To: Design
From: Engineering manager
Subject: Kick-off, furniture-style glass terrarium

Keepers of geckos, small snakes, spiders and snails want a terrarium that can stand in a living room. We need one in the 60-litre class, dressed to match dark wood furniture, at a middle price.

**Room and size**
- It stands on a cabinet 600 x 400 mm, under a shelf 450 mm up. Nothing may reach past the cabinet, even with the tank open.
- At least 48 litres inside.
- Empty, no more than 9.5 kg, so that one person can carry it.

**Use**
- Feeding and cleaning are done from the front, through a clear opening of at least 150 x 190 mm, worked with one finger at 5 N or less. The front must come out for washing without tools.
- Shut, nothing 4 mm thick may get out.
- Air must enter low and leave high, with at least 75 cm² of free area at each level.
- The floor must hold 20 mm of water.

**The keeper's own equipment**
- An LED bar up to 15 mm thick, out of sight and out of the animal's reach. The tank must stay shut while the keeper gets at it.
- A heat mat up to 3 mm thick under the floor, with a 4 mm lead.
- Now and then a cable inside, whose mains plug is 37 mm across.

**Loads and environment**
- 8 kg of bedding and furnishings; 2 kg set down on top.
- A 100 N hand on the lower edge of the opening, up under its top edge, or against the closed front.
- Damp air, daily misting, 20 to 40 °C.

**Making it**
We build 1,000 a year in a small aquarium workshop. There is no money for extrusion dies, and enough for one small tool at most. Bench space for clamped work is short.

**Design reasoning**

## What the brief really loads

The animal and its bedding are easy work for a glass box. The hard case is the front, which has to open, breathe and hold water within one face, and still take a 100 N hand at the middle of a 490 mm span. That hand gives a bending moment of 100 × 490 / 4 = 12,250 N·mm, and it sizes most of what lies round the opening.

The second demand is that the tank stays shut while the keeper reaches the light. The part that hides the light therefore can't also be the lid.

## Getting in from the front

Two hinged doors would each be about 245 mm wide. The tank is 332 mm deep on a 400 mm cabinet, so there is only 68 mm for them to swing in. They would also need catches. I use two sliding panes, each 269 x 225 x 4 mm, in a double track. Nothing projects, and friction holds a door where it is left.

The price is that only one side opens at a time. With 180 mm of travel, the clear opening is 175 mm wide between jamb and door edge, and 215 mm high between the tracks.

## Tracks that someone else already extrudes

With no dies of our own, the tracks are stock PVC for 4 mm glass, cut to length. The grooves are 4.8 mm wide at 6 mm pitch, which leaves 2 mm between the doors. With all the play taken up, the gap is 2.8 mm.

The lower track is 7 mm high, with a half-round runner in each groove so that grit falls beside the glass. The upper track is 13.5 mm high. A seated door stands 5.5 mm into it and can rise another 6.5 mm. The lower lip covers the door by 4.5 mm, so a lifted door clears it by 2 mm and swings out.

Two upright lengths of the lower track serve as jambs. Each covers 4.5 mm of a closed door's edge, so an animal finds no gap to push its nose into.

Rubber buffers, 40 mm long, end the opening stroke 2 mm before the outer door meets the inner door's grip. The grips are 15 mm ABS discs, 6 mm high, with a finger dish. They are the one piece worth a mould.

## Carrying a hand on the sill

The lower track alone, spanning side to side, would see over 300 MPa under the 100 N hand. PVC yields near 50 MPa. So each track bears on an aluminium bar, 30 x 4 mm on edge, bonded between the side panes.

The bar alone works at 12,250 / (4 × 30² / 6) = 20 MPa. In a glass strip of that size this is all I would allow on a ground edge for a short load, with nothing left for someone who leans on the sill. An aluminium angle, 22.2 x 22.2 x 1.6 mm, is glued behind each bar. If the two act as one, the stress falls to about 15 MPa. The angle also gives the track a ledge.

PVC grows more than glass or aluminium: from 20 to 40 °C, each end of a track gains about 0.3 mm on the side panes and 0.2 mm on the bars. The tracks are therefore not bonded to the bars. Foam tape, 9 x 1 mm, holds them to the angle and gives in shear, and each end has 0.5 mm of room.

## Air below, water below that

A 30 mm glass barrier closes the front of the floor. With its seam it makes a tray 31 mm deep. Above it is a 29 mm vent of expanded steel, whose lower edge laps inside the glass so that spray runs back into the tray. Mesh can't carry the sill, so two PVC posts of 10 x 3 mm do. With the hand right over one of them, that is 100 / 30 = 3.3 MPa.

Warm air leaves by a 30 mm slot along the rear of the roof, and by another above it in the hood. Both are meshed.

## A roof and a hood, not a lid

A hood that closed the tank by itself would save 1.1 kg of glass, but lifting it would open the tank. I keep a 3 mm glass roof and put a loose hood over it, which leaves 27.5 mm for the LED bar.

The hood stands on two rests over the side panes, so a load on top doesn't bend the roof. Its skirts clear the glass by 2 mm a side and are bevelled inside to guide it on. The roof has a 40 mm hole for the plug, closed by a blind grommet that comes out to let it through. A notch in the rear skirt, open below, lets the hood lift off the leads.

## Wood look in a damp room

Solid wood would move with the damp. Wood-grain faced MDF is cheap, and comes off a saw and a router straight from the sheet. Trims are 3 mm thick and hood boards 6 mm. All of it is outside the glass. Its cut edges are to be sealed with varnish, which isn't in the model yet. The trims start at least 2 mm above the cabinet, clear of spills.

They are held by foam tape, so they need no clamps. The back trim stops level with the floor pane, 5 mm up, and a heat mat's lead passes under it.

## Bought and made

Glass comes cut and ground as plain rectangles, with one drilled hole; the doors come toughened. Mesh, grommet, feet, tape and silicone are bought ready. Track, PVC and aluminium bar, rubber strip and angle are stock lengths with square cuts. All three meshes are one size.

## Order of assembly

1. Bond sides, back and barrier on the floor in a squaring fixture.
2. Add posts, lower bearer, angle and front mesh. Let the silicone cure, then test with water.
3. Tape down the lower track; fit its buffers and the jambs.
4. Stand the doors in the lower track, then set the upper track with its buffers, bearer and angle over them and the jambs.
5. Bed the roof with its mesh and grommet.
6. Stick on feet and trims, and fill behind the top of the base front.
7. Glue up the hood separately and set it on.

## Check against the brief

- **Cabinet and shelf:** met; 514 x 332 x 402 mm with the doors open or shut. To come off, the hood must rise 26.5 mm to clear the roof and 15 mm more to pass an LED bar, 41.5 mm in all, and the shelf leaves 48 mm. That is why its skirts are only 60 mm high: at 77 mm they would hide 17 mm more of track and bar, but need 58.5 mm of lift.
- **Volume:** met; 492 × 309 × 356.5 mm = 54 litres.
- **Mass, 9.5 kg:** to be tested; 7.0 kg of glass, 0.5 of aluminium, 1.2 in the hood and 0.4 in the rest make 9.1 kg, without the lock named below. The glass roof is the price of a tank that stays shut. Sides, back and roof are therefore of 3 mm glass; at 4 mm they would weigh 5.4 kg instead of 4.1 and put the tank 0.9 kg over. Panes 0.2 mm over their thickness would add 0.4 kg. That is too near the limit to call met: the finished tank is to be weighed, and the strength of the thinner panes tested.
- **Opening:** met; 175 x 215 mm, one side at a time.
- **Sliding force, 5 N:** to be tested. A door weighs 5.9 N, so about 3 N at a friction of 0.5; a dirty runner could exceed the limit.
- **Front out without tools:** met; lift and swing, with 2 mm to spare.
- **4 mm escape limit:** met for the gaps; 2.8 mm between doors, and a mesh hole passes 3.4 mm. Missed for a snake that pushes a door along, until there is the lock named below. Hatchlings and small feeder insects can get through.
- **Vents, 75 cm²:** met; 472 × 29 mm × 0.668 open = 91 cm² at the front, and slightly more at the rear slots.
- **Water, 20 mm:** met; 31 mm.
- **LED bar, heat mat, plug:** met; 27.5 mm, 5 mm and a 40 mm hole. The closed hood rules out heat lamps.
- **8 kg inside:** to be tested; I estimate 2 MPa in the floor pane.
- **2 kg on top:** to be tested; 20 × 486 / 4 over a 264 x 6 mm board is 1.5 MPa, but the edge at the slot is free and will sag most.
- **100 N on sill and lintel:** to be tested; 15 to 20 MPa in the aluminium bars. The sill is not for leaning on with body weight. Someone will, so the bars are not of glass: aluminium bends before it breaks.
- **100 N on a door:** to be tested; about 8 MPa averaged over its width, and more under the hand.
- **Damp and 20 to 40 °C:** track growth fits its end room. The jambs have none between the tracks and gain 215 × 20 × 0.00006 = 0.3 mm on the glass, so they must be cut 0.5 mm shorter. The varnished edges are to be tested.
- **One small tool, no dies:** met; only the grip is moulded.
- **Little clamped work:** met for the trims, which are taped. The tank still needs its squaring fixture, and the hood must be held while its glue sets. How much bench that takes at 1,000 a year has to be worked out from the curing times.
- **Middle price:** not costed; parts and labour must be priced before release.

Three weak spots remain. The fixed panes are annealed and break into shards; only the doors, which are handled daily, are toughened. That stays open: the engineering manager is still to be asked whether the others must be toughened too. The doors also need a stock showcase lock against children and snakes, with a bar that passes the 2 mm between them. Play can close that gap to 1.2 mm, so a stock bar is to be tried there with both doors sliding. The model that follows has no lock, and can't be released without one. With both doors part open, the outer one can still run against the inner one's grip, whose glue has yet to be tested against that knock.

design.py (build123d, millimetres) builds the pieces and their assembly, and ends with product, the parts list, where each made piece names the folder of its shop programs. Its other words: bodies: what moves as one, the first standing still; joins: how the copies of a body hold; joints: a tree, each at 0 in the pose drawn; lifts_off: kept on by its weight, or free to be pulled out; loose: taken away before the rest moves; flexible: thin and springy; stops: copies that meet at the end of a range; order: each copy with the way it comes from, and how far; show: about six seconds of the product at work; in_place: wound, tied or threaded where it sits; carries: the load of its use; yearly: how many are made in a year; spec: the ratings, loads, sizes and flows of such a product.

FILE: design.py
"""Terrarium, 60 litres: a bonded glass tank with two sliding doors, two vents and a lift-off hood."""
from math import hypot

from build123d import *


# Tank
GLASS, THIN = 4, 3  # THIN for sides, back and roof, to save weight
TANK_W, TANK_D = 498, 316
SEAM = 1  # silicone bond line between the panes
BEAD = 4  # silicone fillet in the inside corners
FOOT_D, FOOT_TIP, FOOT_H, FOOT_INSET = 20, 16.8, 5, 15  # stick-on feet leave room for a heat mat
BASE_Z = 2  # the trims stay clear of spills
HEIGHT = BASE_Z + 400
INSIDE_W, INSIDE_D = TANK_W - 2 * THIN, TANK_D - GLASS - THIN
INSIDE_Y = (GLASS - THIN) / 2  # middle of the inside, as the back is thinner than the front
SPAN = INSIDE_W - 2 * SEAM  # panes and bars that are bonded between the sides
WALL_Z = FOOT_H + GLASS + SEAM
FRONT = -TANK_D / 2

# Trims of wood-grain faced MDF, all outside the glass
TRIM = 3
BASE_H, PLINTH_H = 38, 22  # at the front; along the sides
VENT_H = 29
RAIL_H = 30
RETURN = 30  # the front trims wrap so far round the corners
TAPE, TAPE_W = 1, 19  # clear mounting tape between trim and glass
STEP_R = 2  # the router's corner in the plinth's step
PLINTH_Z, VENT_Z = BASE_Z + PLINTH_H, BASE_Z + BASE_H
RAIL_Z = VENT_Z + VENT_H
SILL_Z = RAIL_Z + RAIL_H
TRIM_W, TRIM_D = TANK_W + 2 * (TAPE + TRIM), TANK_D + 2 * (TAPE + TRIM)

# Stock double track for 4 mm sliding glass, sold by the metre: grooves 4.8 wide, shallow below and deep above
GROOVE, WALL, WEB, EDGE_R = 4.8, 1.2, 1.5, 0.4
LOWER_H = 7
UPPER_H = 13.5  # leaves room to lift a door and swing it out over the lower track
RUNNER_R = 1  # half-round bead that a door rides on
JAMB_L = 215
ANGLE, ANGLE_WALL = 22.225, 1.6  # 7/8 in aluminium angle that stiffens each bearer and holds its track
CUT_PLAY = 0.5  # at each end of a sawn length that goes between two faces
LANE = GROOVE + WALL
TRACK_W = 2 * LANE + WALL
TRACK_L = INSIDE_W - 2 * CUT_PLAY
TRACK_TAPE_W = 9  # a track is taped to its angle, and is free to slip on its bearer's edge
HEAD_Z = SILL_Z + LOWER_H + JAMB_L  # underside of the upper track
LINTEL_Z = HEAD_Z + UPPER_H
RIM_Z = LINTEL_Z + RAIL_H  # the walls end inside the hood
WALL_H, BARRIER_H = RIM_Z - WALL_Z, VENT_Z - WALL_Z

# Doors and grips
DOOR_W, DOOR_H, ARRIS = 269, 225, 0.4
TRAVEL = 180  # buffers stop each door 2 mm before glass and grip meet
GRIP_D, GRIP_H, GRIP_R, DRAFT = 15, 6, 1.5, 1
DISH_D, DISH_DEPTH, DISH_R = 11, 3.5, 2.5  # takes a fingertip
GRIP_X, GRIP_Z = 215, 212
DOOR_X = INSIDE_W / 2 - WEB - RUNNER_R - DOOR_W / 2
DOOR_Z = SILL_Z + WEB + RUNNER_R
OUTER_Y = FRONT + (TRACK_W - LANE - GLASS) / 2  # face of the left door
INNER_Y = OUTER_Y + LANE
BUFFER_L, BUFFER_H = TRACK_L / 2 - (DOOR_W / 2 - DOOR_X) - TRAVEL, 4

# Vents of flattened expanded steel, sheared from the roll
MESH_T, MESH_L = 0.6, 485
MESH_LAP = 6  # bedded in silicone on the inside of the glass, clear of the angle
PITCH_X, PITCH_Y, STRAND = 10, 4.5, 0.75
COLUMNS, ROWS = 48, 7  # in each of two interlaced fields; the bedded edges are drawn plain
END_W = 10  # flat PVC bar over each end of a mesh
END_T = THIN  # level with the roof; at the front it stands on the barrier and carries the sill
MESH_W = VENT_H + 2 * MESH_LAP
OPEN = 1 - STRAND * hypot(PITCH_X, PITCH_Y) / (PITCH_X * PITCH_Y)

# Hood of wood-grain faced MDF; the keeper's LED bar lies under it and shines through the glass roof
BOARD, HOOD_H, HOOD_PLAY = 6, 60, 2  # low enough to lift off over an LED bar, under the shelf
LIP = 3  # left by the rebates for the corners and the top
BEVEL_H = 12  # the skirts thin to the lip at their lower edge, and lead the hood over the glass
TOP_PLAY = 0.2  # for glue, at each end of the top boards
STRIP_D = 32  # air leaves through a meshed slot in roof and hood, ahead of this strip
REST_T = 8
HOOD_W, HOOD_D = TANK_W + 2 * (HOOD_PLAY + BOARD), TANK_D + 2 * (HOOD_PLAY + BOARD)
HOOD_Z, CEILING_Z = HEIGHT - HOOD_H, HEIGHT - BOARD
TOP_W, SIDE_L = HOOD_W - 2 * (LIP + TOP_PLAY), HOOD_D - 2 * LIP
SLOT_W = VENT_H + 2 * CUT_PLAY
TOP_D = SIDE_L - STRIP_D - SLOT_W
SLOT_Y = SIDE_L / 2 - STRIP_D - SLOT_W / 2

# Glass roof on either side of the slot, and the way in for leads
ROOF_Z = RIM_Z + SEAM
REST_Z = ROOF_Z + THIN
ROOF_D, ROOF_STRIP_D = SLOT_Y - SLOT_W / 2 - FRONT, TANK_D / 2 - SLOT_Y - SLOT_W / 2
REST_L, REST_H = HOOD_D - 2 * (BOARD + CUT_PLAY), CEILING_Z - REST_Z
PORT_D, PORT_X, PORT_Y = 40, 185, 55  # hole in the roof that passes a 37 mm mains plug
GROMMET_D, GROMMET_LIP_D, GROMMET_BORE, FLANGE = 48, 44, 32, 2.2  # blind grommet in that hole
SKIN = 0.8  # closes the grommet until the keeper slits it
NOTCH_W = 14  # leads leave by a notch in the rear skirt, open below so that the hood lifts off them
NOTCH_H = REST_Z + NOTCH_W - HOOD_Z

ON_EDGE = (Align.CENTER, Align.MIN)


def panel(length, width, thickness):
    """A flat rectangle with its origin in the middle of one edge."""
    with BuildPart() as part:
        with BuildSketch():
            Rectangle(length, width, align=ON_EDGE)
        extrude(amount=thickness)
    return part.part


def make_floor_pane():  # the fixed panes' ground arrises are drawn square
    return panel(TANK_W, TANK_D, GLASS)


def make_side_pane():
    return panel(TANK_D, WALL_H, THIN)


def make_back_pane():
    return panel(SPAN, WALL_H, THIN)


def make_roof_pane():
    with BuildPart() as roof:
        add(panel(TANK_W, ROOF_D, THIN))
        with Locations((PORT_X, PORT_Y - FRONT, THIN)):
            Hole(PORT_D / 2)
    return roof.part


def make_roof_strip():
    return panel(TANK_W, ROOF_STRIP_D, THIN)


def make_barrier():  # holds the bedding, as high as the base front
    return panel(SPAN, BARRIER_H, GLASS)


def make_bearer():  # aluminium bar, as thick as the barrier, on edge behind the middle trim and the hood front
    return panel(SPAN, RAIL_H, GLASS)


def make_tank_seam():
    """The silicone of the tank, from the top of the floor pane upward."""
    with BuildPart() as room:
        with BuildSketch() as plan:
            with Locations((0, INSIDE_Y)):
                Rectangle(INSIDE_W, INSIDE_D)
        extrude(amount=SEAM + WALL_H)
        rear_corners = room.edges().filter_by(Axis.Z).group_by(Axis.Y)[-1]
        chamfer(room.edges().group_by(Axis.Z)[0] + rear_corners, BEAD)
    with BuildPart() as seam:
        with BuildSketch():  # under the walls
            Rectangle(TANK_W, TANK_D)
        extrude(amount=SEAM)
        extrude(plan.sketch, amount=SEAM + WALL_H)  # in the inside corners
        add(room, mode=Mode.SUBTRACT)
        for y, thick, height in ((FRONT, GLASS, BARRIER_H), (TANK_D / 2 - THIN, THIN, WALL_H)):  # at the ends of barrier and back
            with BuildSketch(Plane.XY.offset(SEAM)):
                with Locations((0, y)), GridLocations(SPAN + SEAM, 0, 2, 1):
                    Rectangle(SEAM, thick, align=ON_EDGE)
            extrude(amount=height)
    return seam.part


def make_bearer_seam():  # beds the ends of a bearer and its angle on the side pane
    return panel(SEAM, RAIL_H, GLASS + ANGLE)


def make_roof_seam():  # beds the roof on the walls and the upper bearer
    with BuildPart() as seam:
        with BuildSketch():
            Rectangle(TANK_W, TANK_D)
            with Locations((0, INSIDE_Y)):
                Rectangle(INSIDE_W, INSIDE_D, mode=Mode.SUBTRACT)
        extrude(amount=SEAM)
    return seam.part


def band(reach, height):
    """Between glass and trim across the tank's front, and so far back round its sides."""
    with BuildPart() as part:
        with BuildSketch():
            with Locations((0, -TAPE)):
                Rectangle(TANK_W + 2 * TAPE, reach, align=ON_EDGE)
            Rectangle(TANK_W, TANK_D, align=ON_EDGE, mode=Mode.SUBTRACT)
        extrude(amount=height)
    return part.part


def make_base_tape():
    return band(TANK_D + 2 * TAPE, TAPE_W)


def make_middle_tape():
    return band(RETURN - TRIM, TAPE_W)


def make_track_tape():  # gives in shear: a track's ends move 0.2 mm on the aluminium from 20 to 40 C
    return panel(SPAN, TRACK_TAPE_W, TAPE)


def make_trim_seam():  # fills the gap above the base tape, flush with barrier and base front
    return band(RETURN - TRIM, VENT_Z - PLINTH_Z)


def make_foot():
    with BuildPart() as foot:
        with Locations((0, 0, -FOOT_H / 2)):
            Cone(FOOT_TIP / 2, FOOT_D / 2, FOOT_H)
    return foot.part


def make_grommet():
    with BuildPart() as grommet:
        with Locations((0, 0, THIN + FLANGE / 2)):
            Cylinder(GROMMET_D / 2, FLANGE)
        with Locations((0, 0, -FLANGE / 2)):
            Cylinder(GROMMET_LIP_D / 2, FLANGE)
        fillet(grommet.edges(), FLANGE / 4)
        with BuildSketch():
            Circle(PORT_D / 2)
        extrude(amount=THIN)
        with BuildSketch(Plane.XY.offset(SKIN - FLANGE)):
            Circle(GROMMET_BORE / 2)
        extrude(amount=THIN + 2 * FLANGE, mode=Mode.SUBTRACT)
    return grommet.part


def make_door():
    with BuildPart() as door:
        add(panel(DOOR_W, DOOR_H, GLASS))
        chamfer(door.edges(), ARRIS)
    return door.part


def make_grip():  # glued to the door by the whole of its flat back
    with BuildPart() as grip:
        with BuildSketch():
            Circle(GRIP_D / 2)
        extrude(amount=GRIP_H, taper=DRAFT)
        fillet(grip.edges().sort_by(Axis.Z)[-1], GRIP_R)
        with BuildSketch(Plane.XY.offset(GRIP_H)):
            Circle(DISH_D / 2)
        extrude(amount=-DISH_DEPTH, taper=DRAFT, mode=Mode.SUBTRACT)
        fillet(grip.faces().filter_by(Plane.XY).sort_by(Axis.Z)[1].edges(), DISH_R)
    return grip.part


def make_buffer():  # rubber strip glued into the far end of each groove
    return panel(BUFFER_L, GROOVE, BUFFER_H)


def track(height, length, runners):
    with BuildPart() as part:
        with BuildSketch(Plane.YZ) as section:
            Rectangle(TRACK_W, height, align=ON_EDGE)
            grooves = [(-LANE / 2, WEB), (LANE / 2, WEB)]
            with Locations(grooves):
                Rectangle(GROOVE, height, align=ON_EDGE, mode=Mode.SUBTRACT)
            fillet(section.vertices().filter_by(lambda v: v.Y > 0), EDGE_R)
            if runners:
                with Locations(grooves):
                    Circle(RUNNER_R)
        extrude(amount=length / 2, both=True)
    return part.part


def make_lower_track():
    return track(LOWER_H, TRACK_L, runners=True)


def make_upper_track():
    return track(UPPER_H, TRACK_L, runners=False)


def make_jamb():  # an upright length of the lower track; a closed door's edge stands in its groove
    return track(LOWER_H, JAMB_L, runners=True)


def make_support_angle():
    with BuildPart() as angle:
        with BuildSketch(Plane.YZ):
            Rectangle(ANGLE, ANGLE_WALL, align=Align.MIN)
            Rectangle(ANGLE_WALL, ANGLE, align=Align.MIN)
        extrude(amount=SPAN / 2, both=True)
    return angle.part


def make_vent_end():
    return panel(VENT_H, END_W, END_T)


def make_mesh():
    x, y = OPEN * PITCH_X / 2, OPEN * PITCH_Y / 2
    with BuildSketch() as diamond:
        Polygon((x, 0), (0, y), (-x, 0), (0, -y))
    with Locations((-PITCH_X / 4, -PITCH_Y / 4), (PITCH_X / 4, PITCH_Y / 4)):
        holes = [place * diamond.wire() for place in GridLocations(PITCH_X, PITCH_Y, COLUMNS, ROWS)]
    with BuildSketch() as blank:
        Rectangle(MESH_L, MESH_W)
    with BuildPart() as mesh:
        extrude(Face(blank.wire(), holes), amount=MESH_T)
    return mesh.part


def trim(length, height, far_end=45):
    """A mitred strip lying on its face."""
    with BuildPart() as part:
        with BuildSketch(Plane.XZ):
            Trapezoid(length, TRIM, 45, far_end, align=ON_EDGE)
        extrude(amount=-height)
    return part.part


def make_middle_trim():
    return trim(TRIM_W, RAIL_H)


def make_middle_return():
    return trim(RETURN, RAIL_H, far_end=90)


def make_base_front():
    return trim(TRIM_W, BASE_H)


def make_base_back():  # ends level with the floor pane, so that a heat mat's lead passes under it
    return trim(TRIM_W, PLINTH_Z - FOOT_H)


def make_base_left():
    with BuildPart() as side:
        add(trim(TRIM_D, BASE_H))
        with BuildSketch():
            with Locations((RETURN - TRIM_D / 2, PLINTH_H)):
                RectangleRounded(TRIM_D, BASE_H, STEP_R, align=Align.MIN)
        extrude(amount=TRIM, mode=Mode.SUBTRACT)
    return side.part


def make_base_right():
    return mirror(make_base_left(), Plane.YZ)


def skirt(length, land):
    """A hood wall lying on its face, rebated along its top and beyond the land at each end, bevelled below."""
    with BuildPart() as part:
        add(panel(length, HOOD_H, LIP))
        with BuildSketch(Plane.XY.offset(LIP)):
            Rectangle(land, HOOD_H - BOARD, align=ON_EDGE)
        extrude(amount=BOARD - LIP)
        with BuildSketch(Plane.YZ):
            Polygon((0, LIP), (BEVEL_H, BOARD), (0, BOARD), align=None)
        extrude(amount=length / 2, both=True, mode=Mode.SUBTRACT)
    return part.part


def make_long_skirt():
    return skirt(HOOD_W, HOOD_W - 2 * BOARD)


def make_rear_skirt():
    with BuildPart() as part:
        add(make_long_skirt())
        with BuildSketch():
            with Locations((PORT_X, 0)):
                SlotOverall(2 * NOTCH_H, NOTCH_W, rotation=90)
        extrude(amount=BOARD, mode=Mode.SUBTRACT)
    return part.part


def make_side_skirt():
    return skirt(SIDE_L, SIDE_L)


def make_hood_top():
    return panel(TOP_W, TOP_D, BOARD)


def make_rear_strip():
    return panel(TOP_W, STRIP_D, BOARD)


def make_hood_rest():  # stands on the roof, over a side pane
    return panel(REST_L, REST_H, REST_T)


BACK_SIDE, LEFT_SIDE, FRONT_SIDE, RIGHT_SIDE = 0, 90, 180, 270


def upright(side, reach, z, along=0):
    """Stands a flat piece on one side of the tank, its face at reach from the middle."""
    return Rot(0, 0, side) * Pos(along, reach, z) * Rot(90, 0, 0)


if __name__ == "__main__":
    side_pane, door, grip, jamb = make_side_pane(), make_door(), make_grip(), make_jamb()
    mesh, vent_end, middle_return = make_mesh(), make_vent_end(), make_middle_return()
    side_skirt, hood_rest, foot, buffer = make_side_skirt(), make_hood_rest(), make_foot(), make_buffer()
    bearer, support_angle = make_bearer(), make_support_angle()
    bearer_seam, track_tape = make_bearer_seam(), make_track_tape()
    track_y, jamb_z, vent_z = FRONT + TRACK_W / 2, HEAD_Z - JAMB_L / 2, VENT_Z + VENT_H / 2
    bearer_zs, buffer_zs = (RAIL_Z, LINTEL_Z), (DOOR_Z, HEAD_Z + CUT_PLAY)
    return_at, seam_x, buffer_x = (TRIM_D - RETURN) / 2, (SPAN + SEAM) / 2, (TRACK_L - BUFFER_L) / 2
    buffer_places = [(buffer_x, FRONT + WALL), (-buffer_x, FRONT + WALL + LANE)]
    foot_places = GridLocations(TANK_W / 2 - FOOT_INSET, TANK_D - 2 * FOOT_INSET, 3, 2)
    end_xs = (END_W - INSIDE_W / 2, INSIDE_W / 2)
    assembly = Compound(children=[
        Pos(0, FRONT, FOOT_H) * make_floor_pane(),  # Floor pane-1
        *[Pos(0, 0, FOOT_H) * place * foot for place in foot_places],  # Foot
        *[upright(side, TANK_W / 2, WALL_Z) * side_pane for side in (LEFT_SIDE, RIGHT_SIDE)],  # Side pane
        upright(BACK_SIDE, TANK_D / 2, WALL_Z) * make_back_pane(),  # Back pane-1
        upright(FRONT_SIDE, TANK_D / 2, WALL_Z) * make_barrier(),  # Barrier-1
        *[upright(FRONT_SIDE, TANK_D / 2, z) * bearer for z in bearer_zs],  # Bearer
        Pos(0, FRONT, ROOF_Z) * make_roof_pane(),  # Roof pane-1
        Pos(0, TANK_D / 2 - ROOF_STRIP_D, ROOF_Z) * make_roof_strip(),  # Roof strip-1
        Pos(PORT_X, PORT_Y, ROOF_Z) * make_grommet(),  # Grommet-1
        Pos(0, 0, WALL_Z - SEAM) * make_tank_seam(),  # Tank seam-1
        Pos(0, 0, RIM_Z) * make_roof_seam(),  # Roof seam-1
        *[upright(FRONT_SIDE, TANK_D / 2, z, x) * bearer_seam for z in bearer_zs for x in (seam_x, -seam_x)],  # Bearer seam
        Pos(0, FRONT, PLINTH_Z) * make_trim_seam(),  # Trim seam-1
        Pos(0, FRONT, PLINTH_Z - TAPE_W) * make_base_tape(),  # Base tape-1
        Pos(0, FRONT, SILL_Z - TAPE_W) * make_middle_tape(),  # Middle tape-1
        Location((0, FRONT + GLASS, SILL_Z - TAPE), (-90, 0, 0)) * support_angle,  # Support angle-1
        Pos(0, FRONT + GLASS, LINTEL_Z + TAPE) * support_angle,  # Support angle-2
        *[Pos(0, FRONT + GLASS, z) * track_tape for z in (SILL_Z - TAPE, LINTEL_Z)],  # Track tape
        Pos(0, track_y, SILL_Z) * make_lower_track(),  # Lower track-1
        Location((0, track_y, LINTEL_Z), (180, 0, 0)) * make_upper_track(),  # Upper track-1
        *[Location((s * INSIDE_W / 2, track_y, jamb_z), (0, -s * 90, 0)) * jamb for s in (-1, 1)],  # Jamb
        *[Pos(x, y, z) * buffer for z in buffer_zs for x, y in buffer_places],  # Buffer
        upright(FRONT_SIDE, -OUTER_Y, DOOR_Z, DOOR_X) * door,  # Door-1
        upright(FRONT_SIDE, -INNER_Y, DOOR_Z, -DOOR_X) * door,  # Door-2
        Location((-GRIP_X, OUTER_Y, GRIP_Z), (90, 0, 0)) * grip,  # Grip-1
        Location((GRIP_X, INNER_Y, GRIP_Z), (90, 0, 0)) * grip,  # Grip-2
        upright(FRONT_SIDE, TANK_D / 2 - GLASS, vent_z) * mesh,  # Mesh-1
        *[Pos(0, SLOT_Y, z - MESH_T) * mesh for z in (CEILING_Z, ROOF_Z)],  # Mesh
        *[Location((x, FRONT + GLASS - END_T, vent_z), (-90, 0, 90)) * vent_end for x in end_xs],  # Vent end
        *[Location((x, SLOT_Y, z), (0, 0, 90)) * vent_end for z in (CEILING_Z, ROOF_Z) for x in end_xs],  # Vent end
        upright(FRONT_SIDE, TRIM_D / 2, BASE_Z) * make_base_front(),  # Base front-1
        upright(BACK_SIDE, TRIM_D / 2, FOOT_H) * make_base_back(),  # Base back-1
        upright(LEFT_SIDE, TRIM_W / 2, BASE_Z) * make_base_left(),  # Base left-1
        upright(RIGHT_SIDE, TRIM_W / 2, BASE_Z) * make_base_right(),  # Base right-1
        upright(FRONT_SIDE, TRIM_D / 2, RAIL_Z) * make_middle_trim(),  # Middle trim-1
        upright(LEFT_SIDE, TRIM_W / 2, RAIL_Z, -return_at) * middle_return,  # Middle return-1
        upright(RIGHT_SIDE, TRIM_W / 2, SILL_Z, return_at) * Rot(0, 0, 180) * middle_return,  # Middle return-2
        upright(FRONT_SIDE, HOOD_D / 2, HOOD_Z) * make_long_skirt(),  # Long skirt-1
        upright(BACK_SIDE, HOOD_D / 2, HOOD_Z) * make_rear_skirt(),  # Rear skirt-1
        *[upright(side, HOOD_W / 2, HOOD_Z) * side_skirt for side in (LEFT_SIDE, RIGHT_SIDE)],  # Side skirt
        *[upright(side, HOOD_W / 2 - BOARD, REST_Z) * hood_rest for side in (LEFT_SIDE, RIGHT_SIDE)],  # Hood rest
        Pos(0, -SIDE_L / 2, CEILING_Z) * make_hood_top(),  # Hood top-1
        Pos(0, SIDE_L / 2 - STRIP_D, CEILING_Z) * make_rear_strip(),  # Rear strip-1
    ])


def made(name, material, finish):
    return {name: {"folder": name.lower().replace(" ", "_"), "material": material, "finish": finish}}


def pane(name, length, width, work="edges ground", thick=GLASS):
    return {name: {"bought": f"float glass {thick} mm, {length:g} x {width:g}, {work}", "material": "glass",
                   "finish": "clear", "grams": round(length * width * thick * 0.0025)}}


def tape(width):
    return {"bought": f"double-sided acrylic foam tape {width} x {TAPE}", "material": "foam", "finish": "clear"}


def glued(copy, *others):
    return [[copy, other, "glue"] for other in others]


def put(way, travel, *copies):
    return [{"put": [copy], "from": way, "travel": travel} for copy in copies]


WOOD = "rosewood"  # printed wood-grain foil on moisture-resistant MDF
WHITE = "white plastic"
SEALANT = {"bought": "aquarium silicone sealant, cured in place", "material": "silicone", "finish": "clear"}
UP, DOWN, AHEAD, BEHIND, LEFT, RIGHT = [0, 0, 1], [0, 0, -1], [0, -1, 0], [0, 1, 0], [-1, 0, 0], [1, 0, 0]
SIDES, SIDE_SKIRTS = ["Side pane-1", "Side pane-2"], ["Side skirt-1", "Side skirt-2"]
RESTS, POSTS = ["Hood rest-1", "Hood rest-2"], ["Vent end-1", "Vent end-2"]
ROOF, FEET = ["Roof pane-1", "Roof strip-1"], [f"Foot-{n}" for n in range(1, 7)]
LOWER_SEAMS, UPPER_SEAMS = ["Bearer seam-1", "Bearer seam-2"], ["Bearer seam-3", "Bearer seam-4"]

product = {
    "name": "Glass terrarium with sliding doors",
    "yearly": 1000,

    "pieces": {
        **pane("Floor pane", TANK_W, TANK_D),
        **pane("Side pane", TANK_D, WALL_H, thick=THIN),
        **pane("Back pane", SPAN, WALL_H, thick=THIN),
        **pane("Roof pane", TANK_W, ROOF_D, f"edges ground, one hole of {PORT_D}", thick=THIN),
        **pane("Roof strip", TANK_W, ROOF_STRIP_D, thick=THIN),
        **pane("Barrier", SPAN, BARRIER_H),
        **pane("Door", DOOR_W, DOOR_H, "edges ground, then toughened"),
        "Tank seam": SEALANT, "Bearer seam": SEALANT, "Roof seam": SEALANT, "Trim seam": SEALANT,
        "Base tape": tape(TAPE_W), "Middle tape": tape(TAPE_W), "Track tape": tape(TRACK_TAPE_W),
        "Mesh": {"bought": f"expanded steel mesh {PITCH_X} x {PITCH_Y} x {MESH_T}, flattened, galvanised and "
                           f"black coated, {MESH_L} x {MESH_W} off the roll",
                 "material": "steel", "finish": "black paint", "grams": 31},
        "Grommet": {"bought": f"rubber grommet, blind, for a {PORT_D} mm hole, {PORT_D} x {GROMMET_BORE}, {THIN} mm panel",
                    "material": "rubber", "finish": "black rubber", "grams": 8, "flexible": True},
        "Foot": {"bought": f"FOOT {FOOT_D}x{FOOT_H}", "finish": "clear"},
        **made("Grip", "ABS", "black plastic"),
        **made("Buffer", "rubber EPDM", "white rubber"),
        **made("Lower track", "PVC", WHITE),
        **made("Upper track", "PVC", WHITE),
        **made("Jamb", "PVC", WHITE),
        **made("Vent end", "PVC", WHITE),
        **made("Bearer", "aluminium 6063-T6", "aluminium"),
        **made("Support angle", "aluminium 6063-T6", "aluminium"),
        **made("Base front", "MDF", WOOD),
        **made("Base back", "MDF", WOOD),
        **made("Base left", "MDF", WOOD),
        **made("Base right", "MDF", WOOD),
        **made("Middle trim", "MDF", WOOD),
        **made("Middle return", "MDF", WOOD),
        **made("Long skirt", "MDF", WOOD),
        **made("Rear skirt", "MDF", WOOD),
        **made("Side skirt", "MDF", WOOD),
        **made("Hood top", "MDF", WOOD),
        **made("Rear strip", "MDF", WOOD),
        **made("Hood rest", "MDF", WOOD),
    },
    "bodies": {
        "tank": ["Floor pane-1"],
        "left door": ["Door-1", "Grip-1"],
        "right door": ["Door-2", "Grip-2"],
        "hood": ["Hood top-1", "Rear strip-1", "Long skirt-1", "Rear skirt-1", *SIDE_SKIRTS, *RESTS,
                 "Mesh-2", "Vent end-3", "Vent end-4"],
    },
    "joins": [  # seams and tapes are themselves the adhesive of their joins
        *glued("Tank seam-1", "Floor pane-1", *SIDES, "Back pane-1", "Barrier-1"),
        *glued("Roof seam-1", *SIDES, "Back pane-1", "Bearer-2", *ROOF),
        *glued("Floor pane-1", *FEET),
        *glued("Side pane-1", "Bearer seam-1", "Bearer seam-3", "Jamb-1", "Vent end-1"),
        *glued("Side pane-2", "Bearer seam-2", "Bearer seam-4", "Jamb-2", "Vent end-2"),
        *glued("Barrier-1", *POSTS),
        *glued("Bearer-1", *POSTS, *LOWER_SEAMS, "Support angle-1"),
        *glued("Support angle-1", *LOWER_SEAMS),
        *glued("Bearer-2", *UPPER_SEAMS, "Support angle-2"),
        *glued("Support angle-2", *UPPER_SEAMS),
        *glued("Track tape-1", "Support angle-1", "Lower track-1"),
        *glued("Track tape-2", "Support angle-2", "Upper track-1"),
        *glued("Lower track-1", "Buffer-1", "Buffer-2"),
        *glued("Upper track-1", "Buffer-3", "Buffer-4"),
        *glued("Base tape-1", *SIDES, "Back pane-1", "Barrier-1"),
        *glued("Base tape-1", "Base front-1", "Base back-1", "Base left-1", "Base right-1"),
        *glued("Trim seam-1", "Barrier-1", *SIDES),
        *glued("Middle tape-1", *SIDES, "Bearer-1", "Middle trim-1", "Middle return-1", "Middle return-2"),
        *glued("Mesh-1", "Barrier-1", "Bearer-1", *POSTS),
        *glued("Mesh-3", *ROOF, "Vent end-5", "Vent end-6"),
        ["Grommet-1", "Roof pane-1", "snap"],
        *glued("Door-1", "Grip-1"),
        *glued("Door-2", "Grip-2"),
        *glued("Hood top-1", "Long skirt-1", *SIDE_SKIRTS, *RESTS),
        *glued("Rear strip-1", "Rear skirt-1", *SIDE_SKIRTS, *RESTS),
        *glued("Long skirt-1", *SIDE_SKIRTS),
        *glued("Rear skirt-1", *SIDE_SKIRTS),
        *glued("Hood rest-1", "Side skirt-1", "Vent end-3"),
        *glued("Hood rest-2", "Side skirt-2", "Vent end-4"),
        *glued("Mesh-2", "Hood top-1", "Rear strip-1", "Vent end-3", "Vent end-4"),
    ],
    "joints": [
        # The doors share one stroke: what one is opened, the other loses.
        # A door rests on its runner, captive above; it comes out only by a lift and then a swing
        {"name": "open left", "type": "slide", "on": "tank", "moves": "left door", "lifts_off": True,
         "at": [-DOOR_X, OUTER_Y + GLASS / 2, DOOR_Z], "axis": RIGHT, "range": [0, TRAVEL]},
        {"name": "open right", "type": "slide", "on": "tank", "moves": "right door", "lifts_off": True,
         "at": [DOOR_X, INNER_Y + GLASS / 2, DOOR_Z], "axis": LEFT, "range": [0, TRAVEL]},
        {"name": "lift hood", "type": "slide", "on": "tank", "moves": "hood", "loose": True,
         "at": [0, 0, REST_Z], "axis": UP, "range": [0, HOOD_H]},
    ],
    "stops": [
        {"joint": "open left", "at": 0, "between": ["Door-1", "Jamb-1"]},
        {"joint": "open left", "at": TRAVEL, "between": ["Door-1", "Buffer-1"]},
        {"joint": "open right", "at": 0, "between": ["Door-2", "Jamb-2"]},
        {"joint": "open right", "at": TRAVEL, "between": ["Door-2", "Buffer-2"]},
        {"joint": "lift hood", "at": 0, "between": ["Hood rest-1", "Roof pane-1"]},
    ],
    "order": [
        {"put": ["Floor pane-1"]},
        # Silicone is gunned on wet as each pane is set in the squaring fixture, and cures there
        {"put": ["Tank seam-1"], "in_place": "poured"},
        *put(UP, HEIGHT, "Side pane-1", "Back pane-1", "Side pane-2", "Barrier-1"),
        *put(AHEAD, 40, *POSTS),
        {"put": LOWER_SEAMS, "in_place": "poured"},
        *put(UP, HEIGHT, "Bearer-1", "Support angle-1"),
        {"put": ["Mesh-1"], "path": [[0, 80, 0], [0, 0, HEIGHT]]},
        *put(UP, HEIGHT, "Track tape-1", "Lower track-1", "Buffer-1", "Buffer-2", "Jamb-1", "Jamb-2"),
        {"group": "head", "steps": [{"put": ["Upper track-1"]}, *put(DOWN, 20, "Buffer-3", "Buffer-4")]},
        {"group": "inner door", "steps": [{"put": ["Door-2"]}, *put(AHEAD, 20, "Grip-2")]},
        {"group": "outer door", "steps": [{"put": ["Door-1"]}, *put(AHEAD, 20, "Grip-1")]},
        *put(UP, HEIGHT, "@inner door", "@outer door"),
        *put(UP, 60, "@head", "Bearer-2", "Track tape-2", "Support angle-2"),
        {"put": UPPER_SEAMS, "in_place": "poured"},
        {"put": ["Roof seam-1"], "in_place": "poured"},
        {"group": "roof", "steps": [
            {"put": ROOF}, *put(DOWN, 20, "Mesh-3"), *put(UP, 20, "Vent end-5", "Vent end-6", "Grommet-1")]},
        *put(UP, 40, "@roof"),
        {"put": FEET, "from": DOWN, "travel": 20},
        {"put": ["Base tape-1", "Middle tape-1"], "in_place": "wound"},  # pressed on from the roll
        *put(AHEAD, 40, "Base front-1", "Middle trim-1"),
        *put(LEFT, 40, "Base left-1", "Middle return-1"),
        *put(RIGHT, 40, "Base right-1", "Middle return-2"),
        *put(BEHIND, 40, "Base back-1"),
        {"put": ["Trim seam-1"], "in_place": "poured"},
        {"group": "hood", "steps": [
            {"put": ["Hood top-1"]},
            *put(LEFT, 40, "Side skirt-1"),
            *put(RIGHT, 40, "Side skirt-2"),
            *put(UP, 40, "Rear strip-1"),
            *put(AHEAD, 40, "Long skirt-1"),
            *put(BEHIND, 40, "Rear skirt-1"),
            *put(DOWN, 100, *RESTS, "Mesh-2"),
            *put(UP, 40, "Vent end-3", "Vent end-4")]},
        *put(UP, 100, "@hood"),
    ],
    "show": [
        {"move": {"open left": TRAVEL}, "seconds": 1.2},
        {"move": {"open left": 0}, "seconds": 1},
        {"move": {"open right": TRAVEL}, "seconds": 1.2},
        {"move": {"open right": 0}, "seconds": 1},
        {"move": {"lift hood": HOOD_H}, "seconds": 1},
        {"move": {"lift hood": 0}, "seconds": 1},
    ],
    "carries": [
        {"on": ["Floor pane-1"], "newtons": 80},  # bedding and furnishings
        {"on": ["Hood top-1"], "newtons": 20},  # a spray bottle or feed tub; never a heat lamp
    ],
    "spec": {
        "size": [HOOD_W, HOOD_D, HEIGHT],
        "grams": 9100,
        "loads": [  # a hand on the sill, under the lintel and against a door
            {"on": "Lower track-1", "newtons": 100, "way": DOWN, "at": [0, FRONT + TRACK_W / 2, SILL_Z + LOWER_H]},
            {"on": "Upper track-1", "newtons": 100, "way": UP, "at": [0, FRONT + TRACK_W / 2, HEAD_Z]},
            {"on": "Door-1", "newtons": 100, "way": BEHIND, "at": [-DOOR_X, OUTER_Y, GRIP_Z]}],
        "work": [{"drive": "open left", "by": "finger", "out": "open left", "travel": 180},
                 {"drive": "open right", "by": "finger", "out": "open right", "travel": 180}],
    },
}
